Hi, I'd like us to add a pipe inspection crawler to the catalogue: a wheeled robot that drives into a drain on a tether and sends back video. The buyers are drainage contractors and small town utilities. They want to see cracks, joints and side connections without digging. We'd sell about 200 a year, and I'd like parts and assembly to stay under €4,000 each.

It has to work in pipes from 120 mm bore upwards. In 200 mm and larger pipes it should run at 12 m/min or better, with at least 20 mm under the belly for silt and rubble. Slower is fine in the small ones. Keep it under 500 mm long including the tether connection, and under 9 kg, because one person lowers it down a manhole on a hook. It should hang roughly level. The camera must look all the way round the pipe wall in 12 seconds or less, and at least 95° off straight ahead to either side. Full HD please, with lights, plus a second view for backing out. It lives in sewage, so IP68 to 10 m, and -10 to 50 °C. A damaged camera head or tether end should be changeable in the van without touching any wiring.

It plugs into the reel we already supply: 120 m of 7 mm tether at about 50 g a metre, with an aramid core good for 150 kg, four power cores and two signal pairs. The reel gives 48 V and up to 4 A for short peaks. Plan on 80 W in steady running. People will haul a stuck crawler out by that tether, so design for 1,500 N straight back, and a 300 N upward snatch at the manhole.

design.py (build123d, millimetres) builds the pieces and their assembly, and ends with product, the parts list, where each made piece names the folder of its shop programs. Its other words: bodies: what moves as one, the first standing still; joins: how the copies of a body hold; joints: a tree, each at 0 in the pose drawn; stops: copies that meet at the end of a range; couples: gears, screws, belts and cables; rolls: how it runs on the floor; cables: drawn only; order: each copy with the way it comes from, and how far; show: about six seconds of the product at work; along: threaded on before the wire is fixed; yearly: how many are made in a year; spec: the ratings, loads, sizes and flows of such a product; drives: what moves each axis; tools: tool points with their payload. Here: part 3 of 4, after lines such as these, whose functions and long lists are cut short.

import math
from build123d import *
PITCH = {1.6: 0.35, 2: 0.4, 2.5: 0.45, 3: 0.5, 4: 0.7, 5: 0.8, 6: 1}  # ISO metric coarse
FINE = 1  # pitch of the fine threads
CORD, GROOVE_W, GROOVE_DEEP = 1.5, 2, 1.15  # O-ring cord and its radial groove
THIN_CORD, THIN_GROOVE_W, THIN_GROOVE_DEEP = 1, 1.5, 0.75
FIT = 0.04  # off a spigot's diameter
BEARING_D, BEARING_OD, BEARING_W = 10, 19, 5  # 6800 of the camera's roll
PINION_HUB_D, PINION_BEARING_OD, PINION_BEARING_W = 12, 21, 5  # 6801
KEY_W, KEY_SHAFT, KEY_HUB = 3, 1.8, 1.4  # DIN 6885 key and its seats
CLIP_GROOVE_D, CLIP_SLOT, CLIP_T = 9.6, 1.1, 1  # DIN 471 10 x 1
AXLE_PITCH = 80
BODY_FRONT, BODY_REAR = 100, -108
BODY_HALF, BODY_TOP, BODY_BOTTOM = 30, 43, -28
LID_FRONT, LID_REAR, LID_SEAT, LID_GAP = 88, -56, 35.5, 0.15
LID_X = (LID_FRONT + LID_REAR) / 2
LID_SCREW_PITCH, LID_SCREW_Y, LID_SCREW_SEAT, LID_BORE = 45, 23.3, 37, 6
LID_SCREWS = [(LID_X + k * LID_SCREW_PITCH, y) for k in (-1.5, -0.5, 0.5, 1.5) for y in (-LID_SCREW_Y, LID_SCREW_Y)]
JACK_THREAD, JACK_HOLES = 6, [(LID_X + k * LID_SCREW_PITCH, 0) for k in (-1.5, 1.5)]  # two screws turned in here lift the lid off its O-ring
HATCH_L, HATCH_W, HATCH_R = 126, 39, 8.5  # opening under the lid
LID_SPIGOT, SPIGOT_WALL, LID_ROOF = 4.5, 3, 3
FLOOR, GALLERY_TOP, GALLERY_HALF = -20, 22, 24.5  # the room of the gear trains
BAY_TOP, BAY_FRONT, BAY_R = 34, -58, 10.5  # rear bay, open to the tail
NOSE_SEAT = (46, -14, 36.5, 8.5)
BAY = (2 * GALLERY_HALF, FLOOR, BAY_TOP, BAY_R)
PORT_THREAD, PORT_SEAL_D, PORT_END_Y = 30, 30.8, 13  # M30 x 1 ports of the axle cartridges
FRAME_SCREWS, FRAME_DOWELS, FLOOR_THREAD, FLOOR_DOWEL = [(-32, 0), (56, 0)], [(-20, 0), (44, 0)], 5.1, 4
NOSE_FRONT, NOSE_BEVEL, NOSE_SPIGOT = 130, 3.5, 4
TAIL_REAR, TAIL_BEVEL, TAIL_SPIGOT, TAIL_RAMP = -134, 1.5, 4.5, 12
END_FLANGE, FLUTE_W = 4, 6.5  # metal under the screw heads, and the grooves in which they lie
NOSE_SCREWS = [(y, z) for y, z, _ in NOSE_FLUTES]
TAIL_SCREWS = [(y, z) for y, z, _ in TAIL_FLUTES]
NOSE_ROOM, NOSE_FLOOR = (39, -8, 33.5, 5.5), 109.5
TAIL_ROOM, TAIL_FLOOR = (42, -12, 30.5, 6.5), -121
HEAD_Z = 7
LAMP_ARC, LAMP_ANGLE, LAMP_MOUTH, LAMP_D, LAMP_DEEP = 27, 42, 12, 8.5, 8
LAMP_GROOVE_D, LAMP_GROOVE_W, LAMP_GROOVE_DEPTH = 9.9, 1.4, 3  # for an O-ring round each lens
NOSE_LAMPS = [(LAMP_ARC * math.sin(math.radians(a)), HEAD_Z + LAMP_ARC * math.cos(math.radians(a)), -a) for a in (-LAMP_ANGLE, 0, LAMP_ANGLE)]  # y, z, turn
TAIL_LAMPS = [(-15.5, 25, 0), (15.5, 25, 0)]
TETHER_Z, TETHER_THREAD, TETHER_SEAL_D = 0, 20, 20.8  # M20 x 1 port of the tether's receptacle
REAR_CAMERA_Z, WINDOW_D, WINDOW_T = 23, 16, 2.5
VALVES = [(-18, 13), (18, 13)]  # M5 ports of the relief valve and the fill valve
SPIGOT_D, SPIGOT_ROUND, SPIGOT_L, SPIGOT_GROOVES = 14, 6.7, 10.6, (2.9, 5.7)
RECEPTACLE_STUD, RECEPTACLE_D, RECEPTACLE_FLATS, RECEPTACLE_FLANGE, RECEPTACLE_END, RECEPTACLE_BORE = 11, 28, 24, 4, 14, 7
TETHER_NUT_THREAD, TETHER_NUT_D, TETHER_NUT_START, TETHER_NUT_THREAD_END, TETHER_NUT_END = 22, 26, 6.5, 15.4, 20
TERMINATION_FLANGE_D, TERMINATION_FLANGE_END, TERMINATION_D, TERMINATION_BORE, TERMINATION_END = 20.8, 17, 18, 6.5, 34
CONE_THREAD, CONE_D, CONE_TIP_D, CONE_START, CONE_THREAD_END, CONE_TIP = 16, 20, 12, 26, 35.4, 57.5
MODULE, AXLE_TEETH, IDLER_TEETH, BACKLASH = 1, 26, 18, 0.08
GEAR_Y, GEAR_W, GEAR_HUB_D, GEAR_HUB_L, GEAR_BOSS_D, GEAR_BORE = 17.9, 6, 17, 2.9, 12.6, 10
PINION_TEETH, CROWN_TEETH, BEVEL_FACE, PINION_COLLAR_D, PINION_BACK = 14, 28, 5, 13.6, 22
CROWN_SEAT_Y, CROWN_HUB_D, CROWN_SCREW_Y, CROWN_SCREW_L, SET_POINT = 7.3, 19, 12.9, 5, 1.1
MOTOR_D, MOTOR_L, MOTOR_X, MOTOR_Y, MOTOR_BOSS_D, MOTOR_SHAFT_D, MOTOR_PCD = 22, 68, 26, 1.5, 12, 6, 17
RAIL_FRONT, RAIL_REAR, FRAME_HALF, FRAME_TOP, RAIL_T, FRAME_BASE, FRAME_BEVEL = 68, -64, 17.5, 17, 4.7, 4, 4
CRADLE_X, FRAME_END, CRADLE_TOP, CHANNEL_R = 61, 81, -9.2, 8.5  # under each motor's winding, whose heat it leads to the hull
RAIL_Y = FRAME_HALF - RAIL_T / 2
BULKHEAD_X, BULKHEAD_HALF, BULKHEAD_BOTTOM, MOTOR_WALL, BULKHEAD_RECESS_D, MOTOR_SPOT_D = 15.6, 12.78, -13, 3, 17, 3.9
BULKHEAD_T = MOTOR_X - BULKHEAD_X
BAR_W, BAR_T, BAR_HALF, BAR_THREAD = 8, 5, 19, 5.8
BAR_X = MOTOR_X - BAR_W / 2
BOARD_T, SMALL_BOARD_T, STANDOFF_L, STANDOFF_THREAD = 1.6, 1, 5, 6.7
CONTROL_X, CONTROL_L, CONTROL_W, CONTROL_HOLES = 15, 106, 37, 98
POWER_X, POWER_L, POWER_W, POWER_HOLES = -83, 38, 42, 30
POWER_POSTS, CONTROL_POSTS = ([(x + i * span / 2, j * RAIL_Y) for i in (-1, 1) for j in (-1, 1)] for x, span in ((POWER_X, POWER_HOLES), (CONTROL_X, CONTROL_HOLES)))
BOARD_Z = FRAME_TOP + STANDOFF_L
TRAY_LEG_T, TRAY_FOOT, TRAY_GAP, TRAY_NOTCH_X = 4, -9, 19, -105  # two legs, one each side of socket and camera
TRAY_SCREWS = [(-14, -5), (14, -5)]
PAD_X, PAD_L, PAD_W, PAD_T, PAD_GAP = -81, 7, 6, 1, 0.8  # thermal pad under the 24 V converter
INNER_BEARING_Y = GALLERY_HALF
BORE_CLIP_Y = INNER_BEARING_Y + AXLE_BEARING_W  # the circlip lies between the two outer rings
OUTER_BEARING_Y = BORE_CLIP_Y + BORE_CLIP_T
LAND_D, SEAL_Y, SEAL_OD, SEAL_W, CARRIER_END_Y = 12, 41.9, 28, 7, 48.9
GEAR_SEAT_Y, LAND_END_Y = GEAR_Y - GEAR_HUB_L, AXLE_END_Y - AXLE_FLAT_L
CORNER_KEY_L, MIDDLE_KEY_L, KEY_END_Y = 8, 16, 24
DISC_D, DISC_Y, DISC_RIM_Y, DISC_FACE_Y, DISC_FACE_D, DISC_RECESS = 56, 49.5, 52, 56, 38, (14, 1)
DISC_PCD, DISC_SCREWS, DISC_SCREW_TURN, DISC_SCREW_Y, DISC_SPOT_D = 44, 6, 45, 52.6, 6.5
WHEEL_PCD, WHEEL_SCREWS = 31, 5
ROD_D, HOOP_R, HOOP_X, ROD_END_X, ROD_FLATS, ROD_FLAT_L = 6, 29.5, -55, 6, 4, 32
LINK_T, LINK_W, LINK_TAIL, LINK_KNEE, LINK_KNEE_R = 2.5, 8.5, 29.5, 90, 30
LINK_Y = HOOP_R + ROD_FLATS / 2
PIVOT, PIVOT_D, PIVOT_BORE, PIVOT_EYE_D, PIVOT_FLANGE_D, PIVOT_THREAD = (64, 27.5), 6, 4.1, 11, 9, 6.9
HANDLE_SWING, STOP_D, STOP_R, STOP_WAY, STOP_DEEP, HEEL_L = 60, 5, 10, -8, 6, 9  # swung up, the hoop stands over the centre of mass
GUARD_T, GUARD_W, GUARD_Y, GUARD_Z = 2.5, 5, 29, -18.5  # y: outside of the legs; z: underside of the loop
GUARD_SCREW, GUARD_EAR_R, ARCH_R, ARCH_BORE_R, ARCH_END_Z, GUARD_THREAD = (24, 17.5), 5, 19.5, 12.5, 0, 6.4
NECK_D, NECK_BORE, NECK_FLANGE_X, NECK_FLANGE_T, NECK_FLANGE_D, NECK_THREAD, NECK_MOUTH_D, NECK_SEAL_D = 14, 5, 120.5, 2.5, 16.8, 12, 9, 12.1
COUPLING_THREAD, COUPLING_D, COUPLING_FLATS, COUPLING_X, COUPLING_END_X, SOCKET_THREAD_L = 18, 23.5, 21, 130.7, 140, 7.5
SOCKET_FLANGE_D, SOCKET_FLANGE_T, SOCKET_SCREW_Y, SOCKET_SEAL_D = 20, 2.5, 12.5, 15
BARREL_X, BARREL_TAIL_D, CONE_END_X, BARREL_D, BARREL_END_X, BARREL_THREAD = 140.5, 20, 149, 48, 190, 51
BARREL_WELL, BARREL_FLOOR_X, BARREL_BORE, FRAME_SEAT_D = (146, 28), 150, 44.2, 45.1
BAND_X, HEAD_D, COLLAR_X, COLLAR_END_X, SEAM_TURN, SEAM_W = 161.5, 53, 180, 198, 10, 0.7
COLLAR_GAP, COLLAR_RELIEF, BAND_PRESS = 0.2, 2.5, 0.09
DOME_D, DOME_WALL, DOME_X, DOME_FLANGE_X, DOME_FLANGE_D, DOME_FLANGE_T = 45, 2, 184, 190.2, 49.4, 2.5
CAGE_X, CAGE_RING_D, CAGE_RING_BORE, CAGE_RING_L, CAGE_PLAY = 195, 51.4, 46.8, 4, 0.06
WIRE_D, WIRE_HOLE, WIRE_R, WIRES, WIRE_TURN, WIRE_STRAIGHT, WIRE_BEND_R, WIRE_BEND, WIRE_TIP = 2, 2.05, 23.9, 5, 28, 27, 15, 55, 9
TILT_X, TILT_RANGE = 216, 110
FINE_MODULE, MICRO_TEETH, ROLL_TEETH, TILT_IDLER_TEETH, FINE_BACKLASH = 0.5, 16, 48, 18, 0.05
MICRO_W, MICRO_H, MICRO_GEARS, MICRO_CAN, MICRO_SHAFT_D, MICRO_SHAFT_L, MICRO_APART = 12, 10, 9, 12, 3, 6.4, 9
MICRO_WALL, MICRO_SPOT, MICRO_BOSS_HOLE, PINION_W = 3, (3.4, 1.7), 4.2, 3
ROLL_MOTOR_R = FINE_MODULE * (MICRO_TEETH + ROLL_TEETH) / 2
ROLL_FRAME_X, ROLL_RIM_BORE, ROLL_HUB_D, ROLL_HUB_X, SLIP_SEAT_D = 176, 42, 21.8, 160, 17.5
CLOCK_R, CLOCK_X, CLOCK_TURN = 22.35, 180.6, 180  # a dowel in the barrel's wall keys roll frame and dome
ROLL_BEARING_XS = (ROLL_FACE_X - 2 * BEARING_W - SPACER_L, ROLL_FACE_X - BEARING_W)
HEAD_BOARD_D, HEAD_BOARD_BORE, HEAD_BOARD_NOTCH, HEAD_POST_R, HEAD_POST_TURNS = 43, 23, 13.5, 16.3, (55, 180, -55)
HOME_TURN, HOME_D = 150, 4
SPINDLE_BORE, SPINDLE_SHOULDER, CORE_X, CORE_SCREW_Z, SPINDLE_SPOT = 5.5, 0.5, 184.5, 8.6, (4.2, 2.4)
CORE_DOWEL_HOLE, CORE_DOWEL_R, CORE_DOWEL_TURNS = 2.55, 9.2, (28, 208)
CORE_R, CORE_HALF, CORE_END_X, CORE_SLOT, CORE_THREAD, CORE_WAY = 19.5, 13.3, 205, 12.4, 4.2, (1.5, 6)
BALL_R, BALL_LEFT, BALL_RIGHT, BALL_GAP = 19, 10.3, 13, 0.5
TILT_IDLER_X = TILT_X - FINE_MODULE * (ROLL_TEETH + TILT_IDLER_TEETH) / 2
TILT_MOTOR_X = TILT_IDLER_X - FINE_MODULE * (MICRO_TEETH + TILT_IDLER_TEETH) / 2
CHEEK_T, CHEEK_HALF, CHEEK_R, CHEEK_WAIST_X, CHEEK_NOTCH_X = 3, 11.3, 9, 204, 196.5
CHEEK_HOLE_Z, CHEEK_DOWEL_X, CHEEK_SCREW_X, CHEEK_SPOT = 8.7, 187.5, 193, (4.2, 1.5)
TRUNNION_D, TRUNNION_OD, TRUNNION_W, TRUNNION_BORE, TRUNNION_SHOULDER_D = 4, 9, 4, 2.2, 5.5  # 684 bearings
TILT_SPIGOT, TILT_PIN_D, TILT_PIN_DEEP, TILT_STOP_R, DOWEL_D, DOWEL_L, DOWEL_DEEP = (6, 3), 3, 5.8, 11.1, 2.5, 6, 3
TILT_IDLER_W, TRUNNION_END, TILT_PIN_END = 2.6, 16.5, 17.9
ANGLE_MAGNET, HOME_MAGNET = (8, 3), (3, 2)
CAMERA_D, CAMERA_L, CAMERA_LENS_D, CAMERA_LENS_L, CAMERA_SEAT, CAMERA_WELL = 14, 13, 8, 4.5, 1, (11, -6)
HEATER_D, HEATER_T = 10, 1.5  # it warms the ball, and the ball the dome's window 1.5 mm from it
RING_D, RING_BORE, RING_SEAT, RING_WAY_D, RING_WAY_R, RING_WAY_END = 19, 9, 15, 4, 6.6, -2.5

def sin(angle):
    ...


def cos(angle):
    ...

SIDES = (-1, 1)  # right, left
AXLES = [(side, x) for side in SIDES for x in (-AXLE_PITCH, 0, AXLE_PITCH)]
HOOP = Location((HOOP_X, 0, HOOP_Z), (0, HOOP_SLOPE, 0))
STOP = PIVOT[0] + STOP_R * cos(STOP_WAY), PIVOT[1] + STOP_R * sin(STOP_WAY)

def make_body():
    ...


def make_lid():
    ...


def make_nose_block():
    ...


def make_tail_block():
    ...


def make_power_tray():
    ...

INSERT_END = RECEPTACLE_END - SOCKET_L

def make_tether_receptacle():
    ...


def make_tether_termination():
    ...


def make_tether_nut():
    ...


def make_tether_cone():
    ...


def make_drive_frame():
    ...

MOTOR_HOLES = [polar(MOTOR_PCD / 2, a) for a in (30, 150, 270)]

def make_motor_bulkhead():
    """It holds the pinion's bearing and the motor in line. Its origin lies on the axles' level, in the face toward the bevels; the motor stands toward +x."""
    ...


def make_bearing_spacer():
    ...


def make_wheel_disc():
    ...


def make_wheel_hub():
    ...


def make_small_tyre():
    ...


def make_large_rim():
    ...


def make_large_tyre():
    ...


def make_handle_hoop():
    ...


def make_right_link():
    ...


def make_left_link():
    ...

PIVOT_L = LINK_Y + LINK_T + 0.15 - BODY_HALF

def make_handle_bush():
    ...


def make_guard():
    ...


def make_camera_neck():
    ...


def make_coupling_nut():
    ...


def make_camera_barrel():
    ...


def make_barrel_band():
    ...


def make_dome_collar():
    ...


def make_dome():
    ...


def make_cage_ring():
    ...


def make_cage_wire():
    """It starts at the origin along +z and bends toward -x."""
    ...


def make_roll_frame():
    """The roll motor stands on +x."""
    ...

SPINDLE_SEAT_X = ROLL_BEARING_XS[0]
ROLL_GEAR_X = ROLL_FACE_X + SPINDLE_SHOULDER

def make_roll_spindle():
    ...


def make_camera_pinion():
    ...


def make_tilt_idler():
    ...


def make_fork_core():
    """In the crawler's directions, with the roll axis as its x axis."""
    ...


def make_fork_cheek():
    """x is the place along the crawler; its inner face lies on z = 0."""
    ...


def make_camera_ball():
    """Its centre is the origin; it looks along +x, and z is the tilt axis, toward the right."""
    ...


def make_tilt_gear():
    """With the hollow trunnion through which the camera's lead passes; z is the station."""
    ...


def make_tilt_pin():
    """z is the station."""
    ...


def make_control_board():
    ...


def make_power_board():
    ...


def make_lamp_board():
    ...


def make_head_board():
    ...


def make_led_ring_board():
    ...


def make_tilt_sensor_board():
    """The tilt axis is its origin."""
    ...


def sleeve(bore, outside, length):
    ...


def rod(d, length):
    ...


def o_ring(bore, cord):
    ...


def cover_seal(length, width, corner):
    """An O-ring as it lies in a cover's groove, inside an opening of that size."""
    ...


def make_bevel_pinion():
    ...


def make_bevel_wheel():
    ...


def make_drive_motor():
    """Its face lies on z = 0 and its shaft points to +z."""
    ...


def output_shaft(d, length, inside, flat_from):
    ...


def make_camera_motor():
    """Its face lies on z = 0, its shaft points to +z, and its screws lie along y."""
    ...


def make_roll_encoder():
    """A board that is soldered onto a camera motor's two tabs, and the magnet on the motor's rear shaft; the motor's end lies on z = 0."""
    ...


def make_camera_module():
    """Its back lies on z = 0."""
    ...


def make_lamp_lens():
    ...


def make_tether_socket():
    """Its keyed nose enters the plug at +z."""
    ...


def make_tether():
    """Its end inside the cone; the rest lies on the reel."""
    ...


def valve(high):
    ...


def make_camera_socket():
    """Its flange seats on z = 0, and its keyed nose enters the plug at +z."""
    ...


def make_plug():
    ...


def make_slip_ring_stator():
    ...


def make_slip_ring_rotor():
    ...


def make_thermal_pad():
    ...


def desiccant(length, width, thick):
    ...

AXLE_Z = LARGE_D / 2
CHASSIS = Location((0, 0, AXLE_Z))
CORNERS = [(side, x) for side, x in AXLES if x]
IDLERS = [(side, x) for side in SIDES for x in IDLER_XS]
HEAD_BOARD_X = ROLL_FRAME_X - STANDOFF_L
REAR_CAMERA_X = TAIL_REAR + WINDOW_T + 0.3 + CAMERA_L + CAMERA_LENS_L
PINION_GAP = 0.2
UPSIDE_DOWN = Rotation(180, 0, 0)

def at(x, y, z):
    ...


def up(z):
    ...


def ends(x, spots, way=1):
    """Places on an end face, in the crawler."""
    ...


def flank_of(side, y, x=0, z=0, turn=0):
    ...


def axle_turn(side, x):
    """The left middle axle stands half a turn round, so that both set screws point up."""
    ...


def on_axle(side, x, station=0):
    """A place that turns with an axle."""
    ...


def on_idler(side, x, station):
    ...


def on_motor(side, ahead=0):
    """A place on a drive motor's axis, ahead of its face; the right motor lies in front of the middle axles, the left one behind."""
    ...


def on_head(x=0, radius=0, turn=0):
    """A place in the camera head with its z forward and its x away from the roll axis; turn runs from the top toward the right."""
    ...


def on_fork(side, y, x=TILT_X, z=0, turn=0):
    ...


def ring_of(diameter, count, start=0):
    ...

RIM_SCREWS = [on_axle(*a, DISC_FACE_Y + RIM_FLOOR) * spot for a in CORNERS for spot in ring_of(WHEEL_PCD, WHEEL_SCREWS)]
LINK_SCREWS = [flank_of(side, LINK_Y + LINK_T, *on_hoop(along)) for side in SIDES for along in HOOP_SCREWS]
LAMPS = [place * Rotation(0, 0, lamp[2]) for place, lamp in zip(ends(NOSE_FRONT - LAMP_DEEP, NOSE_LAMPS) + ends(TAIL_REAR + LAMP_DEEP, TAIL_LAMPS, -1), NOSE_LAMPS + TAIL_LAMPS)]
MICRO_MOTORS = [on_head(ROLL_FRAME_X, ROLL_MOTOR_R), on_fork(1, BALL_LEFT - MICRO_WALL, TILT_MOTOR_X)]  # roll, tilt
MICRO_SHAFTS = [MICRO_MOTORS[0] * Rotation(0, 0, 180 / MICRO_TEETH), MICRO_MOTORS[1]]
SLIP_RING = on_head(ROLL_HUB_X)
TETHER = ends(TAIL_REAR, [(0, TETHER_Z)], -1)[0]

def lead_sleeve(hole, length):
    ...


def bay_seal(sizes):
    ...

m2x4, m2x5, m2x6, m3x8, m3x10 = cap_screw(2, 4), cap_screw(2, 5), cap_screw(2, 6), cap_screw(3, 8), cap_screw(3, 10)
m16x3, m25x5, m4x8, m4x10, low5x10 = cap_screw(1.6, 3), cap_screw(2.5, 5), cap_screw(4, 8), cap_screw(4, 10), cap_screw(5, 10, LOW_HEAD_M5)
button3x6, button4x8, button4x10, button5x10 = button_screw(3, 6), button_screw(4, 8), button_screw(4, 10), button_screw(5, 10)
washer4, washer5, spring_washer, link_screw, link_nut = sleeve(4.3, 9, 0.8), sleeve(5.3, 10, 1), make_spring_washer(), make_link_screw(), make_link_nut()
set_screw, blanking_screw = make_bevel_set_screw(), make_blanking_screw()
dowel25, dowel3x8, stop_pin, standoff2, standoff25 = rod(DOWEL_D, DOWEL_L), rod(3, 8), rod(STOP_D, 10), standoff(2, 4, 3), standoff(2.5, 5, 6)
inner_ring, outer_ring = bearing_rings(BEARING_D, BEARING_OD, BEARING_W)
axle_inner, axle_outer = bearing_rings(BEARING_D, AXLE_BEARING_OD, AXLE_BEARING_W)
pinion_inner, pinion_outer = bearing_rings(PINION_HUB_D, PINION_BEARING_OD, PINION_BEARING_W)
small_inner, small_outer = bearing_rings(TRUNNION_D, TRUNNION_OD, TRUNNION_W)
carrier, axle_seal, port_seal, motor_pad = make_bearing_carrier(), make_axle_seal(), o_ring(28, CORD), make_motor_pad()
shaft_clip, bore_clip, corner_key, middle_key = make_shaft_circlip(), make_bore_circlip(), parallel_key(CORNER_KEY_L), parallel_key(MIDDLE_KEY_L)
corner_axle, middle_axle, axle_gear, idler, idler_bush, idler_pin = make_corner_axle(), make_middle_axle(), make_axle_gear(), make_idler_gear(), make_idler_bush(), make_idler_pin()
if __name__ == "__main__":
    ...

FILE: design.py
    bulkhead, motor, motor_shaft, bevel_pinion, bevel_wheel = make_motor_bulkhead(), make_drive_motor(), output_shaft(MOTOR_SHAFT_D, 14, 7.5, 3.5), make_bevel_pinion(), make_bevel_wheel()
    disc, hub, small_tyre, rim, large_tyre = make_wheel_disc(), make_wheel_hub(), make_small_tyre(), make_large_rim(), make_large_tyre()
    lamp_board, lens, lamp_seal, camera, plug, handle_bush = make_lamp_board(), make_lamp_lens(), o_ring(8, THIN_CORD), make_camera_module(), make_plug(), make_handle_bush()
    spigot_seal, wire, cheek, pinion = o_ring(12, THIN_CORD), make_cage_wire(), make_fork_cheek(), make_camera_pinion()
    micro_motor, micro_shaft = make_camera_motor(), output_shaft(MICRO_SHAFT_D, MICRO_SHAFT_L, 3.5, 1.5)
    key_seat = Location((BEARING_D / 2 - KEY_SHAFT, 0, 0), (0, 90, 0))
    assembly = Compound(children=[
        CHASSIS * make_body(),  # Body-1
        CHASSIS * make_lid(),  # Lid-1
        at(LID_X, 0, LID_SEAT - LID_SPIGOT / 2) * cover_seal(HATCH_L, HATCH_W, HATCH_R),  # Lid seal-1
        *[at(x, y, LID_SCREW_SEAT) * button3x6 for x, y in LID_SCREWS],  # Lid screw
        at(LID_X, 0, BODY_TOP - LID_ROOF) * UPSIDE_DOWN * desiccant(40, 20, 5),  # Body desiccant-1
        CHASSIS * make_nose_block(),  # Nose block-1
        ends(BODY_FRONT - NOSE_SPIGOT / 2, [(0, (NOSE_SEAT[1] + NOSE_SEAT[2]) / 2)])[0] * bay_seal(NOSE_SEAT),  # Nose seal-1
        *[place * m3x8 for place in ends(BODY_FRONT + END_FLANGE, NOSE_SCREWS)],  # Nose screw
        CHASSIS * make_tail_block(),  # Tail block-1
        ends(BODY_REAR + TAIL_SPIGOT / 2, [(0, (FLOOR + BAY_TOP) / 2)])[0] * bay_seal(BAY),  # Tail seal-1
        *[place * m3x8 for place in ends(BODY_REAR - END_FLANGE, TAIL_SCREWS, -1)],  # Tail screw
        *[place * lamp_board for place in LAMPS],  # Lamp board
        *[place * up(SMALL_BOARD_T) * lens for place in LAMPS],  # Lamp lens
        *[place * up(LAMP_DEEP - LAMP_GROOVE_DEPTH - LAMP_GROOVE_W / 2) * lamp_seal for place in LAMPS],  # Lamp seal
        TETHER * make_tether_receptacle(),  # Tether receptacle-1
        TETHER * up(-GROOVE_W / 2) * o_ring(18, CORD),  # Receptacle seal-1
        TETHER * up(INSERT_END) * make_tether_socket(),  # Tether socket-1
        TETHER * make_tether_termination(),  # Tether termination-1
        *[TETHER * up(RECEPTACLE_END - depth + THIN_GROOVE_W / 2) * spigot_seal for depth in SPIGOT_GROOVES],  # Termination seal
        TETHER * up(RECEPTACLE_END - SPIGOT_L) * plug,  # Tether plug-1
        TETHER * make_tether_nut(),  # Tether nut-1
        TETHER * make_tether_cone(),  # Tether cone-1
        TETHER * make_tether(),  # Tether-1
        ends(TAIL_REAR, VALVES, -1)[0] * valve(8),  # Relief valve-1
        ends(TAIL_REAR, VALVES, -1)[1] * valve(10),  # Fill valve-1
        ends(TAIL_REAR + WINDOW_T, [(0, REAR_CAMERA_Z)], -1)[0] * rod(WINDOW_D, WINDOW_T),  # Rear window-1
        ends(REAR_CAMERA_X, [(0, REAR_CAMERA_Z)], -1)[0] * camera,  # Rear camera-1
        ends(NOSE_FLOOR, [(0, HEAD_Z)])[0] * make_camera_socket(),  # Camera socket-1
        ends(NOSE_FLOOR - THIN_GROOVE_DEEP / 2, [(0, HEAD_Z)])[0] * o_ring(SOCKET_SEAL_D, THIN_CORD),  # Socket seal-1
        *[place * button3x6 for place in ends(NOSE_FLOOR - SOCKET_FLANGE_T, [(s * SOCKET_SCREW_Y, HEAD_Z) for s in SIDES], -1)],  # Socket screw
        CHASSIS * make_drive_frame(),  # Drive frame-1
        *[at(x, y, FLOOR - FLOOR_DOWEL) * dowel3x8 for x, y in FRAME_DOWELS],  # Frame dowel
        *[at(x, y, FLOOR + FRAME_BASE) * m4x8 for x, y in FRAME_SCREWS],  # Frame screw
        *[on_idler(*i, GEAR_Y) * idler for i in IDLERS],  # Idler gear
        *[on_idler(*i, FRAME_HALF + 0.1) * idler_bush for i in IDLERS],  # Idler bush
        *[on_idler(*i, FRAME_HALF) * idler_pin for i in IDLERS],  # Idler pin
        *[CHASSIS * Rotation(0, 0, 90 + 90 * side) * Location((BULKHEAD_X, 0, 0)) * bulkhead for side in SIDES],  # Motor bulkhead
        *[at(-side * BAR_X, s * RAIL_Y, FRAME_TOP) * m3x10 for side in SIDES for s in SIDES],  # Bulkhead screw
        *[on_motor(side) * motor for side in SIDES],  # Drive motor
        *[on_motor(side) * motor_shaft for side in SIDES],  # Drive motor shaft
        *[on_motor(side, MOTOR_WALL) * Location(hole) * m2x6 for side in SIDES for hole in MOTOR_HOLES],  # Motor screw
        *[on_motor(side, MOTOR_X) * Rotation(0, 180, 0) * bevel_pinion for side in SIDES],  # Bevel pinion
        *[on_motor(side, BULKHEAD_T - PINION_BEARING_W) * pinion_inner for side in SIDES],  # Pinion bearing inner ring
        *[on_motor(side, BULKHEAD_T - PINION_BEARING_W) * pinion_outer for side in SIDES],  # Pinion bearing outer ring
        *[on_motor(side, MOTOR_X - FRAME_END) * motor_pad for side in SIDES],  # Motor pad
        *[on_axle(side, 0, MOTOR_Y) * bevel_wheel for side in SIDES],  # Bevel wheel
        *[at(0, side * CROWN_SCREW_Y, BEARING_D / 2 - SET_POINT + CROWN_SCREW_L) * set_screw for side in SIDES],  # Bevel set screw
        *[flank_of(side, 0, x) * carrier for side, x in AXLES],  # Bearing carrier
        *[flank_of(side, BODY_HALF - GROOVE_W / 2, x) * port_seal for side, x in AXLES],  # Carrier seal
        *[on_axle(*a, y) * axle_inner for a in AXLES for y in (INNER_BEARING_Y, OUTER_BEARING_Y)],  # Axle bearing inner ring
        *[on_axle(*a, y) * axle_outer for a in AXLES for y in (INNER_BEARING_Y, OUTER_BEARING_Y)],  # Axle bearing outer ring
        *[flank_of(side, BORE_CLIP_Y, x) * bore_clip for side, x in AXLES],  # Bore circlip
        *[flank_of(side, SEAL_Y, x) * axle_seal for side, x in AXLES],  # Axle seal
        *[on_axle(*a) * corner_axle for a in CORNERS],  # Corner axle
        *[on_axle(side, 0) * middle_axle for side in SIDES],  # Middle axle
        *[on_axle(*a, KEY_END_Y - CORNER_KEY_L / 2) * key_seat * corner_key for a in CORNERS],  # Corner key
        *[on_axle(side, 0, KEY_END_Y - MIDDLE_KEY_L / 2) * key_seat * middle_key for side in SIDES],  # Middle key
        *[on_axle(*a) * axle_gear for a in AXLES],  # Axle gear
        *[on_axle(*a, GEAR_SEAT_Y - CLIP_T) * shaft_clip for a in CORNERS],  # Axle circlip
        *[on_axle(*a) * disc for a in AXLES],  # Wheel disc
        *[on_axle(*a) * hub for a in AXLES],  # Wheel hub
        *[on_axle(*a) * small_tyre for a in AXLES],  # Small tyre
        *[on_axle(*a, DISC_SCREW_Y) * spot * button3x6 for a in AXLES for spot in ring_of(DISC_PCD, DISC_SCREWS, DISC_SCREW_TURN)],  # Disc screw
        *[on_axle(*a, DISC_FACE_Y - DISC_RECESS[1]) * washer5 for a in AXLES],  # Axle washer
        *[on_axle(*a, DISC_FACE_Y - DISC_RECESS[1] + 1) * low5x10 for a in CORNERS],  # Corner axle screw
        *[on_axle(side, 0, DISC_FACE_Y - DISC_RECESS[1] + 1) * button5x10 for side in SIDES],  # Middle axle screw
        *[on_axle(side, 0, DISC_FACE_Y) * spot * blanking_screw for side in SIDES for spot in ring_of(WHEEL_PCD, WHEEL_SCREWS)],  # Blanking screw
        *[on_axle(*a) * rim for a in CORNERS],  # Large rim
        *[on_axle(*a) * large_tyre for a in CORNERS],  # Large tyre
        *[place * washer4 for place in RIM_SCREWS],  # Rim washer
        *[place * up(0.8) * spring_washer for place in RIM_SCREWS],  # Rim lock washer
        *[place * up(0.8 + 0.9) * m4x10 for place in RIM_SCREWS],  # Rim screw
        CHASSIS * make_power_tray(),  # Power tray-1
        *[place * m3x8 for place in ends(TAIL_FLOOR + TRAY_LEG_T, TRAY_SCREWS)],  # Tray screw
        at(PAD_X, 0, BOARD_Z - PAD_GAP) * make_thermal_pad(),  # Thermal pad-1
        *[at(x, y, FRAME_TOP) * standoff25 for x, y in CONTROL_POSTS],  # Board standoff
        at(POWER_X, 0, BOARD_Z) * make_power_board(),  # Power board-1
        at(CONTROL_X, 0, BOARD_Z) * make_control_board(),  # Control board-1
        *[at(x, y, BOARD_Z + BOARD_T) * m25x5 for x, y in POWER_POSTS + CONTROL_POSTS],  # Board screw
        CHASSIS * HOOP * make_handle_hoop(),  # Handle hoop-1
        flank_of(-1, LINK_Y + LINK_T / 2, *PIVOT) * make_right_link(),  # Right link-1
        flank_of(-1, -LINK_Y - LINK_T / 2, *PIVOT) * make_left_link(),  # Left link-1
        *[place * link_screw for place in LINK_SCREWS],  # Link screw
        *[place * up(-LINK_T - ROD_FLATS) * UPSIDE_DOWN * link_nut for place in LINK_SCREWS],  # Link nut

        *[flank_of(side, BODY_HALF, *PIVOT) * handle_bush for side in SIDES],  # Handle bush
        *[flank_of(side, BODY_HALF + PIVOT_L, *PIVOT) * button4x10 for side in SIDES],  # Handle screw
        *[flank_of(side, BODY_HALF - STOP_DEEP, *STOP) * stop_pin for side in SIDES],  # Handle stop pin
        CHASSIS * make_guard(),  # Guard-1
        *[place * button4x8 for place in ends(NOSE_FRONT + GUARD_T, [(s * GUARD_SCREW[0], GUARD_SCREW[1]) for s in SIDES])],  # Guard screw
        on_head() * make_camera_neck(),  # Camera neck-1
        *[on_head(NECK_FLANGE_X - depth + THIN_GROOVE_W / 2) * spigot_seal for depth in SPIGOT_GROOVES],  # Neck seal
        on_head(NECK_FLANGE_X - SPIGOT_L, turn=-90) * plug,  # Camera plug-1
        on_head() * make_coupling_nut(),  # Coupling nut-1
        on_head(BARREL_X + THIN_GROOVE_W / 2) * o_ring(10.5, THIN_CORD),  # Barrel seal-1
        on_head() * make_camera_barrel(),  # Camera barrel-1
        on_head(BAND_X, turn=SEAM_TURN) * make_barrel_band(),  # Barrel band-1
        on_head(BARREL_FLOOR_X, 17.5, 180) * desiccant(6, 12, 3),  # Head desiccant-1
        on_head() * make_dome(),  # Dome-1
        on_head(BARREL_END_X - GROOVE_W / 2) * o_ring(DOME_D, CORD),  # Dome seal-1
        on_head() * make_dome_collar(),  # Dome collar-1
        on_head(CAGE_X, turn=WIRE_TURN) * make_cage_ring(),  # Cage ring-1
        *[on_head(CAGE_X, WIRE_R, WIRE_TURN + k * 360 / WIRES) * wire for k in range(WIRES)],  # Cage wire
        on_head() * make_roll_frame(),  # Roll frame-1
        on_head(CLOCK_X, CLOCK_R, CLOCK_TURN) * dowel25,  # Barrel dowel-1
        *[on_head(x) * inner_ring for x in ROLL_BEARING_XS],  # Roll bearing inner ring
        *[on_head(x) * outer_ring for x in ROLL_BEARING_XS],  # Roll bearing outer ring
        on_head(ROLL_BEARING_XS[0] + BEARING_W) * make_bearing_spacer(),  # Bearing spacer-1
        on_head() * make_roll_spindle(),  # Roll spindle-1
        on_head(SPINDLE_SEAT_X - CLIP_T) * shaft_clip,  # Spindle circlip-1
        SLIP_RING * make_slip_ring_stator(),  # Slip ring stator-1
        SLIP_RING * make_slip_ring_rotor(),  # Slip ring rotor-1
        *[on_head(ROLL_FRAME_X, HEAD_POST_R, turn) * UPSIDE_DOWN * standoff2 for turn in HEAD_POST_TURNS],  # Head standoff
        on_head(HEAD_BOARD_X) * UPSIDE_DOWN * make_head_board(),  # Head board-1
        *[on_head(HEAD_BOARD_X - SMALL_BOARD_T, HEAD_POST_R, turn) * UPSIDE_DOWN * m2x4 for turn in HEAD_POST_TURNS],  # Head board screw
        on_head(ROLL_FRAME_X, HEAD_POST_R, HOME_TURN) * rod(HOME_D - FIT, 7),  # Home sensor-1
        on_head(CORE_X, HEAD_POST_R, HOME_TURN) * rod(*HOME_MAGNET),  # Home magnet-1
        *[place * micro_motor for place in MICRO_MOTORS],  # Camera motor
        *[place * micro_shaft for place in MICRO_SHAFTS],  # Camera motor shaft
        MICRO_MOTORS[0] * up(-MICRO_GEARS - MICRO_CAN) * make_roll_encoder(),  # Roll encoder-1
        *[place * Location((0, s * MICRO_APART / 2, MICRO_WALL - MICRO_SPOT[1])) * m16x3 for place in MICRO_MOTORS for s in SIDES],  # Camera motor screw
        *[place * up(MICRO_WALL + gap) * pinion for place, gap in zip(MICRO_SHAFTS, (SPINDLE_SHOULDER, PINION_GAP))],  # Camera pinion
        at(0, 0, HEAD_Z) * make_fork_core(),  # Fork core-1
        *[on_head(ROLL_GEAR_X + SPINDLE_SPOT[1], s * CORE_SCREW_Z) * UPSIDE_DOWN * m2x6 for s in SIDES],  # Core screw
        *[on_head(CORE_X + DOWEL_DEEP - DOWEL_L, CORE_DOWEL_R, turn) * dowel25 for turn in CORE_DOWEL_TURNS],  # Core dowel
        *[on_fork(side, CORE_HALF, 0) * cheek for side in SIDES],  # Fork cheek
        *[on_fork(side, CORE_HALF - DOWEL_DEEP, CHEEK_DOWEL_X, s * CHEEK_HOLE_Z) * dowel25 for side in SIDES for s in SIDES],  # Cheek dowel
        *[on_fork(side, CORE_HALF + CHEEK_T - CHEEK_SPOT[1], CHEEK_SCREW_X, s * CHEEK_HOLE_Z) * m2x5 for side in SIDES for s in SIDES],  # Cheek screw
        *[on_fork(side, CORE_HALF) * small_inner for side in SIDES],  # Tilt bearing inner ring
        *[on_fork(side, CORE_HALF) * small_outer for side in SIDES],  # Tilt bearing outer ring
        on_fork(1, BALL_LEFT + PINION_GAP, TILT_IDLER_X) * dowel25,  # Tilt idler dowel-1
        on_fork(1, BALL_LEFT + PINION_GAP, TILT_IDLER_X, turn=180 / TILT_IDLER_TEETH) * make_tilt_idler(),  # Tilt idler-1
        on_fork(-1, CORE_HALF + CHEEK_T) * make_tilt_sensor_board(),  # Tilt sensor board-1
        on_fork(-1, 0) * make_camera_ball(),  # Camera ball-1
        on_fork(1, 0) * make_tilt_gear(),  # Tilt gear-1
        on_fork(1, BALL_LEFT - TILT_SPIGOT[1]) * lead_sleeve(TRUNNION_BORE, TRUNNION_END - BALL_LEFT + TILT_SPIGOT[1]),  # Trunnion sleeve-1
        on_fork(-1, 0) * make_tilt_pin(),  # Tilt pin-1
        on_fork(-1, BALL_RIGHT - ANGLE_MAGNET[1]) * sleeve(TRUNNION_D, *ANGLE_MAGNET),  # Angle magnet-1
        on_fork(-1, BALL_RIGHT - DOWEL_DEEP, TILT_X + TILT_STOP_R) * dowel25,  # Tilt stop pin-1
        on_head(TILT_X + CAMERA_WELL[1]) * rod(HEATER_D, HEATER_T),  # Defog heater-1
        on_head(TILT_X + CAMERA_SEAT) * camera,  # Front camera-1
        on_head(TILT_X + RING_SEAT) * make_led_ring_board(),  # LED ring board-1
    ])


# ---- The product
def each(name, numbers):
    """Copies of a piece: the first so many, or those listed."""
    return [f"{name}-{n}" for n in (range(1, numbers + 1) if isinstance(numbers, int) else numbers)]


def made(name, material, finish, *threads):
    return {name: {"folder": name.lower().replace(" ", "_"), "material": material, "finish": finish, **({"threads": list(threads)} if threads else {})}}


def bought(what, *names, **more):
    return {name: {"bought": what, **more} for name in names}


def thread(male, d, pitch, start, end):
    """A thread between two points, or two places on the z axis."""
    point = lambda p: list(p) if isinstance(p, tuple) else [0, 0, p]
    return {"male": male, "d": d, "pitch": pitch, "from": point(start), "to": point(end)}


def spot(x, y, z):
    return [x, y, AXLE_Z + z]


def put(copies, way=None, travel=20, **more):
    step = {"put": [copies] if isinstance(copies, str) else copies, **more}
    return {**step, "from": list(way), "travel": travel} if way else step


def group(name, *steps):
    return {"group": name, "steps": list(steps)}


def lead(d, finish, *points):
    """A cable through points (body, x, y, z, direction)."""
    return {"d": d, "finish": finish, "through": [[body, spot(x, y, z), list(way)] for body, x, y, z, way in points]}


UP, DOWN, FRONT, BACK, LEFT, RIGHT = (0, 0, 1), (0, 0, -1), (1, 0, 0), (-1, 0, 0), (0, 1, 0), (0, -1, 0)
SIDE_NAMES = {-1: "right", 1: "left"}
AXLE_NAMES = {(side, x): f"{SIDE_NAMES[side]} {place} axle" for side in SIDES for x, place in ((-AXLE_PITCH, "rear"), (0, "middle"), (AXLE_PITCH, "front"))}
STEEL, STEEL_303, STEEL_316, STEEL_420 = "stainless steel 304", "stainless steel 303", "stainless steel 316", "stainless steel 420"
ALUMINIUM, BRASS, ACETAL = "aluminium 6061-T6", "brass C360", "acetal (POM)"
BRIGHT, BLACK, GREEN, RUBBER = "stainless steel", "black plastic", "green plastic", "black rubber"

PIECES = {
    **made("Body", STEEL, BRIGHT, *[thread(False, PORT_THREAD, FINE, (x, side * (BODY_HALF - GROOVE_W), 0), (x, side * GALLERY_HALF, 0)) for side, x in AXLES]),
    **made("Lid", STEEL, BRIGHT, *[thread(False, JACK_THREAD, PITCH[JACK_THREAD], (x, y, BODY_TOP), (x, y, LID_SEAT)) for x, y in JACK_HOLES]),
    **made("Nose block", STEEL, BRIGHT, thread(False, COUPLING_THREAD, FINE, (NOSE_FRONT, 0, HEAD_Z), (NOSE_FRONT - SOCKET_THREAD_L, 0, HEAD_Z))),
    **made("Tail block", STEEL, BRIGHT, thread(False, TETHER_THREAD, FINE, (TAIL_REAR + GROOVE_W, 0, TETHER_Z), (TAIL_FLOOR, 0, TETHER_Z))),
    **made("Tether receptacle", STEEL_316, BRIGHT, thread(True, TETHER_THREAD, FINE, -GROOVE_W, -RECEPTACLE_STUD), thread(True, TETHER_NUT_THREAD, FINE, RECEPTACLE_FLANGE + 2, RECEPTACLE_END)),
    **made("Tether termination", STEEL_316, BRIGHT, thread(True, CONE_THREAD, FINE, CONE_START + 2, TERMINATION_END)),
    **made("Tether nut", STEEL_303, BRIGHT, thread(False, TETHER_NUT_THREAD, FINE, TETHER_NUT_START, TETHER_NUT_THREAD_END)),
    **made("Tether cone", STEEL_303, BRIGHT, thread(False, CONE_THREAD, FINE, CONE_START, CONE_THREAD_END)),
    **made("Drive frame", ALUMINIUM, "aluminium"),
    **made("Motor bulkhead", ALUMINIUM, "aluminium"),
    **made("Bearing carrier", STEEL_303, BRIGHT, thread(True, PORT_THREAD, FINE, GALLERY_HALF, BODY_HALF - GROOVE_W)),
    **made("Bearing spacer", STEEL_303, BRIGHT),
    **made("Corner axle", STEEL_420, BRIGHT),
    **made("Middle axle", STEEL_420, BRIGHT),
    **made("Axle gear", "case-hardening steel 16MnCr5", "steel"),
    **made("Idler gear", "case-hardening steel 16MnCr5", "steel"),
    **made("Idler pin", STEEL_303, BRIGHT),
    **made("Wheel disc", STEEL, BRIGHT),
    **made("Wheel hub", STEEL, BRIGHT),
    **made("Small tyre", "rubber NBR", RUBBER),
    **made("Large rim", STEEL, BRIGHT),
    **made("Large tyre", "rubber NBR", RUBBER),
    **made("Handle hoop", STEEL, BRIGHT),
    **made("Right link", STEEL, BRIGHT),
    **made("Left link", STEEL, BRIGHT),
    **made("Handle bush", "phosphor bronze", "bronze"),
    **made("Guard", STEEL, BRIGHT),
    **made("Camera neck", STEEL_303, BRIGHT, thread(True, NECK_THREAD, FINE, BARREL_X + THIN_GROOVE_W, BARREL_WELL[0])),
    **made("Coupling nut", STEEL_303, BRIGHT, thread(True, COUPLING_THREAD, FINE, NECK_FLANGE_X + NECK_FLANGE_T, COUPLING_X - 2)),
    **made("Camera barrel", ALUMINIUM, "aluminium", thread(False, NECK_THREAD, FINE, BARREL_X + THIN_GROOVE_W, BARREL_WELL[0]), thread(True, BARREL_THREAD, FINE, COLLAR_X + 2, BARREL_END_X)),
    **made("Barrel band", ACETAL, BLACK),
    **made("Dome collar", STEEL, BRIGHT, thread(False, BARREL_THREAD, FINE, COLLAR_X + COLLAR_GAP, DOME_FLANGE_X)),
    **made("Dome", "PC", "clear"),
    **made("Cage ring", STEEL, "blackened steel"),
    **made("Cage wire", STEEL, "blackened steel"),
    **made("Roll frame", ALUMINIUM, "black paint"),
    **made("Roll spindle", BRASS, "brass"),
    **made("Camera pinion", BRASS, "brass"),
    **made("Tilt idler", BRASS, "brass"),
    **made("Fork core", ALUMINIUM, "black paint"),
    **made("Fork cheek", ALUMINIUM, "black paint"),
    **made("Camera ball", ALUMINIUM, "black paint"),
    **made("Tilt gear", BRASS, "brass"),
    **made("Tilt pin", BRASS, "brass"),
    **made("Power board", "FR4", GREEN),
    **made("Control board", "FR4", GREEN),
    **made("Head board", "FR4", GREEN),
    **made("Tilt sensor board", "FR4", GREEN),
    **made("Lamp board", "FR4", "white plastic"),
    **made("LED ring board", "FR4", BLACK),
    **made("Power tray", ALUMINIUM, "aluminium"),
    # Screws under the dome have a nylon patch, since liquid thread lock would craze it.
    **bought("ISO4762 M1.6x3 with nylon patch", "Camera motor screw"),
    **bought("ISO4762 M2x4 with nylon patch", "Head board screw"),
    **bought("ISO4762 M2x5 with nylon patch", "Cheek screw"),
    **bought("ISO4762 M2x6 with nylon patch", "Motor screw", "Core screw"),
    **bought("ISO4762 M2.5x5 with nylon patch", "Board screw"),
    **bought("ISO4762 M3x8 with thread lock", "Nose screw", "Tail screw", "Tray screw", finish=BRIGHT),
    **bought("ISO4762 M3x10 with thread lock", "Bulkhead screw"),
    **bought("ISO4762 M4x8 with thread lock", "Frame screw"),
    **bought("ISO4762 M4x10", "Rim screw", finish=BRIGHT),
    **bought("ISO7380 M3x6 with thread lock", "Lid screw", "Disc screw", "Socket screw", finish=BRIGHT),
    **bought("ISO7380 M4x8 with thread lock", "Guard screw", finish=BRIGHT),
    **bought("ISO7380 M4x10 with thread lock", "Handle screw", finish=BRIGHT),
    **bought("ISO7380 M5x10 with thread lock", "Middle axle screw", finish=BRIGHT),
    **bought("low head socket screw DIN 7984 M5 x 10, A2, with thread lock", "Corner axle screw", material=STEEL, finish=BRIGHT, grams=2.4, threads=[thread(True, 5, PITCH[5], 0, -10)]),
    **bought("ISO10642 M3x10 with thread lock", "Link screw", finish=BRIGHT),
    **bought("ISO4032 M3", "Link nut", finish=BRIGHT),
    **bought("ISO4026 M4x5 with nylon patch", "Blanking screw", finish=BRIGHT),
    **bought("cone point set screw ISO 4027 M3 x 5 with thread lock", "Bevel set screw", material="alloy steel 42CrMo4", finish="blackened steel", grams=0.2,
             threads=[thread(True, 3, PITCH[3], 0, SET_POINT - CROWN_SCREW_L)]),
    **bought("ISO7089 M4", "Rim washer", finish=BRIGHT),
    **bought("ISO7089 M5", "Axle washer", finish=BRIGHT),
    **bought("ISO2338 2.5x6", "Core dowel"),
    **bought("ISO2338 2.5x6", "Cheek dowel", "Tilt idler dowel", "Tilt stop pin", "Barrel dowel"),
    **bought("ISO2338 3x8", "Frame dowel"),
    **bought("ISO2338 5x10", "Handle stop pin", finish=BRIGHT),
    **bought("BEARING 6000", "Axle bearing inner ring", "Axle bearing outer ring"),
    **bought("BEARING 6801", "Pinion bearing inner ring", "Pinion bearing outer ring"),
    **bought("BEARING 6800", "Roll bearing inner ring", "Roll bearing outer ring"),
    **bought("BEARING 684", "Tilt bearing inner ring", "Tilt bearing outer ring"),
    **bought("ORING 28x1.5", "Carrier seal"),
    **bought("ORING 45x1.5", "Dome seal"),
    **bought("ORING 18x1.5", "Receptacle seal"),
    **bought("ORING 15x1", "Socket seal"),
    **bought("ORING 12x1", "Neck seal", "Termination seal"),
    **bought("ORING 10.5x1", "Barrel seal"),
    **bought("ORING 8x1", "Lamp seal"),
    **bought("MAGNET 3x2", "Home magnet"),
    **bought("O-ring NBR 70, 96 x 1.5", "Lid seal", material="rubber NBR", finish=RUBBER, grams=0.7),
    **bought("O-ring NBR 70, 53 x 1.5", "Nose seal", material="rubber NBR", finish=RUBBER, grams=0.4),
    **bought("O-ring NBR 70, 56 x 1.5", "Tail seal", material="rubber NBR", finish=RUBBER, grams=0.4),
    **bought("rotary shaft seal 12 x 28 x 7, pressure type for 5 bar, two supported sprung lips, nbr, stainless springs", "Axle seal", material="rubber", finish=RUBBER, grams=8),
    **bought("shaft circlip DIN 471 10 x 1, groove 9.6 x 1.1", "Axle circlip", "Spindle circlip", material="spring steel", finish="blackened steel", grams=0.43, flexible=True),
    **bought("bore circlip DIN 472 26 x 1.2, groove 27.2 x 1.3", "Bore circlip", material="spring steel", finish="blackened steel", grams=1.8, flexible=True),
    **bought("parallel key DIN6885 A 3 x 3 x 8, steel C45", "Corner key", material="steel C45", finish="steel", grams=0.52),
    **bought("parallel key DIN6885 A 3 x 3 x 16, steel C45", "Middle key", material="steel C45", finish="steel", grams=1.08),
    **bought("spring lock washer M4, DIN 127 B, 4.1 x 7.6 x 0.9", "Rim lock washer", material="stainless spring steel 301", finish=BRIGHT, grams=0.19),
    **bought("wrapped composite bush 7 x 9 x 5, PTFE lined", "Idler bush", material="mild steel S235", finish="steel", grams=0.9),
    **bought("male-female hexagon standoff M2.5 x 5 + 6, 5 across flats, brass", "Board standoff", material=BRASS, finish="brass", grams=1,
             threads=[thread(True, 2.5, PITCH[2.5], -0.675, -6), thread(False, 2.5, PITCH[2.5], STANDOFF_L, 1)]),
    **bought("male-female hexagon standoff M2 x 5 + 3, 4 across flats, brass", "Head standoff", material=BRASS, finish="brass", grams=0.58,
             threads=[thread(True, 2, PITCH[2], -0.6, -3), thread(False, 2, PITCH[2], STANDOFF_L, 1)]),
    **bought("ring magnet 8 x 4 x 3, magnetised across, neodymium", "Angle magnet", material="neodymium", finish="nickel", grams=0.85),
    **bought("straight bevel pinion, module 1, 14 teeth, D bore 6, hub ground to 12 k5, hardened steel", "Bevel pinion", material="steel C45", finish="steel", grams=8),
    **bought("straight bevel wheel, module 1, 28 teeth, bore 10 with keyway and set screw, hardened steel", "Bevel wheel", material="steel C45", finish="steel", grams=19,
             threads=[thread(False, 3, PITCH[3], (0, CROWN_HUB_D / 2, CROWN_SCREW_Y - MOTOR_Y), (0, GEAR_BORE / 2, CROWN_SCREW_Y - MOTOR_Y))]),
    **bought(DRIVE_MOTOR := "brushless planetary gear motor 22 mm, 24 V 20 W, 1.2 A, 104:1 high-torque gearhead, 86 rpm, 1.5 N m, with Hall sensors and thermistor",
             "Drive motor", material="steel", finish="steel", grams=135, threads=[thread(False, 2, PITCH[2], (*hole, 0), (*hole, -4.5)) for hole in MOTOR_HOLES]),
    **bought(DRIVE_MOTOR, "Drive motor shaft", material="steel", finish="steel", grams=5),
    **bought(CAMERA_MOTOR := "N10 micro gear motor 5 V 0.3 W, 0.15 A, 20 rpm, 0.05 N m, D shaft 3 x 6.4", "Camera motor", material="steel", finish="steel", grams=8,
             threads=[thread(False, 1.6, PITCH[1.6], (0, s * MICRO_APART / 2, 0), (0, s * MICRO_APART / 2, -2.4)) for s in SIDES]),
    **bought(CAMERA_MOTOR, "Camera motor shaft", material="steel", finish="steel", grams=0.5),
    **bought("magnetic quadrature encoder for a micro gear motor, 12 counts a turn, 5 V", "Roll encoder", material="FR4", finish=GREEN, grams=0.6),
    **bought(SLIP_RING_NAME := "capsule slip ring 12.5 mm, 12 ways, 48 V 1 A, for video", "Slip ring stator", material="ABS", finish=BLACK, grams=4),
    **bought(SLIP_RING_NAME, "Slip ring rotor", material="ABS", finish=BLACK, grams=1),
    **bought("autofocus camera module 14 mm, 1920 x 1080 AHD, 5 V 0.7 W", "Front camera", material="aluminium", finish=BLACK, grams=6),
    **bought("bullet camera module 14 mm, 1920 x 1080 AHD, 5 V 0.6 W", "Rear camera", material="aluminium", finish=BLACK, grams=6),
    **bought("Hall switch in a 4 mm barrel, 3 to 24 V, open collector", "Home sensor", material="brass", finish=BLACK, grams=0.6),
    **bought("self-limiting PTC disc heater 10 x 1.5, 5 V 1 W, 45 C, insulated", "Defog heater", material="ceramic", finish="grey plastic", grams=0.6),
    **bought("LED collimator lens 8.4 x 5, 60 degrees, PC", "Lamp lens", material="PC", finish="clear", grams=0.3),
    **bought("sapphire window 16 x 2.5", "Rear window", material="glass", finish="clear", grams=2),
    **bought("keyed circular socket insert 10 mm, 8 pins, sealed, 60 V 4 A", "Tether socket", material="PBT-GF30", finish=BLACK, grams=1.5),
    **bought("keyed circular plug insert 8 mm, 8 pins, 60 V 4 A", "Tether plug", material="PBT-GF30", finish=BLACK, grams=1),
    **bought("aramid tether 7 mm for 150 kg, four power cores and two pairs, water-blocked, with cast end wedge", "Tether", material="PA6", finish=BLACK, grams=2),
    **bought("gas fill valve M5 with cap and seal, 10 bar", "Fill valve", material=STEEL, finish=BRIGHT, grams=4, threads=[thread(True, 5, PITCH[5], 0, -6)]),
    **bought("pressure relief valve M5 with seal, submersible, opens at 0.7 bar", "Relief valve", material=STEEL, finish=BRIGHT, grams=3.5, threads=[thread(True, 5, PITCH[5], 0, -6)]),
    **bought("keyed circular socket 6 pins, flange mount, sealed, 30 V 2 A", "Camera socket", material="PBT-GF30", finish=BLACK, grams=2),
    **bought("keyed circular plug insert 8 mm, 6 pins, 30 V 2 A", "Camera plug", material="PBT-GF30", finish=BLACK, grams=1),
    **bought("polyamide sleeving 2.2 mm, wall 0.25, cut to 9 mm", "Trunnion sleeve", material="PA6", finish="white plastic", grams=0.03),
    **bought("thermal gap pad 18 x 14 x 1, 6 W/m K, self-adhesive", "Motor pad", material="silicone", finish="grey plastic", grams=0.8),
    **bought("thermal gap pad 7 x 6 x 1, 6 W/m K, self-adhesive", "Thermal pad", material="silicone", finish="grey plastic", grams=0.13),
    **bought("silica gel desiccant pack 40 x 20 x 5", "Body desiccant", material="silica gel", finish="white plastic", grams=3),
    **bought("silica gel desiccant tablet 12 x 6 x 3", "Head desiccant", material="silica gel", finish="white plastic", grams=0.2),
}

BODIES, JOINTS, COUPLES, JOINS = {"chassis": []}, [], [], []
CARTRIDGE_STEPS, WHEEL_STEPS, IDLER_STEPS, MOTOR_STEPS = [], [], [], []


def hinge(name, copies, place, axis, on="chassis", **more):
    BODIES[name] = copies
    JOINTS.append({"name": name, "type": "hinge", "on": on, "moves": name, "at": spot(*place), "axis": list(axis), **more})


def couple(follows, drive, ratio, *between):
    COUPLES.append({"follows": follows, "drive": drive, "ratio": ratio, "between": list(between)})


# Axles with their cartridges and wheels. The carriers go in with thread lock, and each seal is greased between its lips. For 120 mm pipe the large wheels come off.
# Bearings, seals and bushes are drawn at nominal size: the axles are ground to k5, and seals and bushes bring their own oversize
for n, (side, x) in enumerate(AXLES, 1):
    name, out, inward = AXLE_NAMES[side, x], (0, side, 0), (0, -side, 0)
    kind, k = ("Corner", CORNERS.index((side, x)) + 1) if x else ("Middle", SIDES.index(side) + 1)
    shaft, key, screw, keeper = f"{kind} axle-{k}", f"{kind} key-{k}", f"{kind} axle screw-{k}", f"{'Axle circlip' if x else 'Bevel set screw'}-{k}"
    inners, outers = (each(f"Axle bearing {ring} ring", (2 * n - 1, 2 * n)) for ring in ("inner", "outer"))
    disc_screws = each("Disc screw", range(DISC_SCREWS * (n - 1) + 1, DISC_SCREWS * n + 1))
    turning = [shaft, key, screw, keeper, *inners, *disc_screws, *[f"{piece}-{n}" for piece in ("Axle gear", "Wheel disc", "Wheel hub", "Small tyre", "Axle washer")]]
    JOINS += [[ring, shaft, "press"] for ring in inners] + [[f"Axle seal-{n}", f"Bearing carrier-{n}", "press"], [f"Small tyre-{n}", f"Wheel hub-{n}", "glue"]]
    cartridge = [put(f"Bearing carrier-{n}"), put(f"Bore circlip-{n}", out), put(f"@{name} shaft", out, 50), put([inners[0], outers[0]], inward, 30), put(f"Axle seal-{n}", out),
                 put(key, (cos(axle_turn(side, x)), 0, sin(axle_turn(side, x))), 5), put(f"Carrier seal-{n}", inward, 30), put(f"Axle gear-{n}", inward, 25)]
    fit = put(f"@{name} cartridge", out, 35)
    CARTRIDGE_STEPS.append(group(f"{name} shaft", put(shaft), put([inners[1], outers[1]], inward, 40)))
    CARTRIDGE_STEPS += [group(f"{name} cartridge", *cartridge, put(keeper, inward, 5)), fit] if x else [
        put(f"Bevel wheel-{k}", path=[[0, 2.8 * side, 0], [0, 0, 60]]), group(f"{name} cartridge", *cartridge), fit, put(keeper, UP, 45)]
    WHEEL_STEPS += [group(f"{name} wheel", put(f"Wheel hub-{n}"), put(f"Small tyre-{n}", out), put(f"Wheel disc-{n}", out), put(disc_screws, out, 10)),
                    put(f"@{name} wheel", out), put(f"Axle washer-{n}", out, 5), put(screw, out, 15)]
    if x:
        rim_sets = [each(piece, range(WHEEL_SCREWS * (k - 1) + 1, WHEEL_SCREWS * k + 1)) for piece in ("Rim washer", "Rim lock washer", "Rim screw")]
        turning += [f"Large rim-{k}", f"Large tyre-{k}", *sum(rim_sets, [])]
        JOINS.append([f"Large tyre-{k}", f"Large rim-{k}", "glue"])
        WHEEL_STEPS += [group(f"{name} large wheel", put(f"Large rim-{k}"), put(f"Large tyre-{k}", out)), put(f"@{name} large wheel", out), *[put(copies, out, 25) for copies in rim_sets]]
    else:
        blanks = each("Blanking screw", range(WHEEL_SCREWS * (k - 1) + 1, WHEEL_SCREWS * k + 1))
        turning += [f"Bevel wheel-{k}", *blanks]
        WHEEL_STEPS.append(put(blanks, out, 10))
    hinge(name, turning, (x, side * OUTER_BEARING_Y, 0), LEFT)

# Gear trains: three idlers join each middle axle to a corner axle. Spur and bevel teeth run in a tacky synthetic EP grease.
for n, (side, x) in enumerate(IDLERS, 1):
    name, out = f"idler {n}", (0, side, 0)
    hinge(name, [f"Idler gear-{n}", f"Idler bush-{n}"], (x, side * (GEAR_Y + GEAR_W / 2), 0), LEFT)
    JOINS += [[f"Idler bush-{n}", f"Idler gear-{n}", "press"], [f"Idler pin-{n}", "Drive frame-1", "press"]]
    IDLER_STEPS += [group(name, put(f"Idler gear-{n}"), put(f"Idler bush-{n}", (0, -side, 0), 10), put(f"Idler pin-{n}", out, 15)), put(f"@{name}", out, 15)]
for side in SIDES:
    train = sorted([(x, AXLE_NAMES[s, x], f"Axle gear-{n}", AXLE_TEETH) for n, (s, x) in enumerate(AXLES, 1) if s == side]
                   + [(x, f"idler {n}", f"Idler gear-{n}", IDLER_TEETH) for n, (s, x) in enumerate(IDLERS, 1) if s == side], reverse=True)
    for (_, driver, driver_gear, driver_teeth), (_, follower, gear, teeth) in zip(train, train[1:]):
        couple(follower, driver, -driver_teeth / teeth, gear, driver_gear)

# Drive motors. Each pinion runs in a bearing of its own, which the mesh presses it against; its D bore floats on the motor's shaft.
for n, side in enumerate(SIDES, 1):
    name, ahead, inner, outer = f"{SIDE_NAMES[side]} motor", (side, 0, 0), f"Pinion bearing inner ring-{n}", f"Pinion bearing outer ring-{n}"
    hinge(name, [f"Drive motor shaft-{n}", f"Bevel pinion-{n}", inner], (-side * MOTOR_X, side * MOTOR_Y, 0), FRONT)
    couple(name, AXLE_NAMES[side, 0], CROWN_TEETH / PINION_TEETH, f"Bevel pinion-{n}", f"Bevel wheel-{n}")
    JOINS += [[inner, f"Bevel pinion-{n}", "press"], [outer, f"Motor bulkhead-{n}", "press"]]
    MOTOR_STEPS[:0] = [group(f"{name} pinion", put(f"Bevel pinion-{n}"), put([inner, outer], (-side, 0, 0), 10)),
                       group(name, put(f"Motor bulkhead-{n}"), put([f"Drive motor-{n}", f"Drive motor shaft-{n}"], (-side, 0, 0)), put(each("Motor screw", range(3 * n - 2, 3 * n + 1)), ahead, 15),
                             put(f"@{name} pinion", ahead)),
                       put(f"@{name}", path=[[0, 0, BAR_T + 0.5], [50 if side > 0 else -17, 0, 0], [0, 0, 50]])]

# Camera head and handle. The head's gears and the tilt idler's dowel run in PFPE grease, which neither fogs nor crazes the dome.
hinge("camera roll", ["Roll spindle-1", "Spindle circlip-1", "Slip ring rotor-1", "Home magnet-1", "Fork core-1", "Camera motor-2", "Tilt idler dowel-1", "Tilt sensor board-1",
                      *each("Roll bearing inner ring", 2), *each("Core screw", 2), *each("Core dowel", 2), *each("Fork cheek", 2), *each("Cheek dowel", 4), *each("Cheek screw", 4),
                      *each("Camera motor screw", (3, 4)), *each("Tilt bearing outer ring", 2)], (ROLL_FRAME_X, 0, HEAD_Z), FRONT)
hinge("roll motor", ["Camera motor shaft-1", "Camera pinion-1"], (ROLL_FRAME_X, 0, HEAD_Z + ROLL_MOTOR_R), FRONT)
hinge("camera tilt", ["Camera ball-1", "Tilt gear-1", "Trunnion sleeve-1", "Tilt pin-1", "Angle magnet-1", "Tilt stop pin-1", "Defog heater-1", "Front camera-1", "LED ring board-1",
                      *each("Tilt bearing inner ring", 2)], (TILT_X, 0, HEAD_Z), RIGHT, "camera roll", range=[-TILT_RANGE, TILT_RANGE])
hinge("tilt idler", ["Tilt idler-1"], (TILT_IDLER_X, CORE_HALF, HEAD_Z), RIGHT, "camera roll")
hinge("tilt motor", ["Camera motor shaft-2", "Camera pinion-2"], (TILT_MOTOR_X, BALL_LEFT, HEAD_Z), RIGHT, "camera roll")
hinge("handle", ["Handle hoop-1", "Right link-1", "Left link-1", *each("Link screw", 6), *each("Link nut", 6)], (PIVOT[0], 0, PIVOT[1]), LEFT, range=[0, HANDLE_SWING], holds_by="hand")
couple("roll motor", "camera roll", -ROLL_TEETH / MICRO_TEETH, "Camera pinion-1", "Roll spindle-1")
couple("tilt idler", "camera tilt", -ROLL_TEETH / TILT_IDLER_TEETH, "Tilt idler-1", "Tilt gear-1")
couple("tilt motor", "tilt idler", -TILT_IDLER_TEETH / MICRO_TEETH, "Camera pinion-2", "Tilt idler-1")

# Glue is epoxy throughout the head, which leaves the dome unharmed; it also locks the neck's thread in the barrel and the cone's on the termination, which is potted.
# Plugs and the tether's socket are bonded in a jig, true to their squares. The collar's thread is filled with insulating jointing paste.
# The cage wires are plug-welded from the back of their ring. The slip ring's rotor floats in the spindle and is drawn round by its leads.
LAMP_HOSTS = ["Nose block-1"] * len(NOSE_LAMPS) + ["Tail block-1"] * len(TAIL_LAMPS)
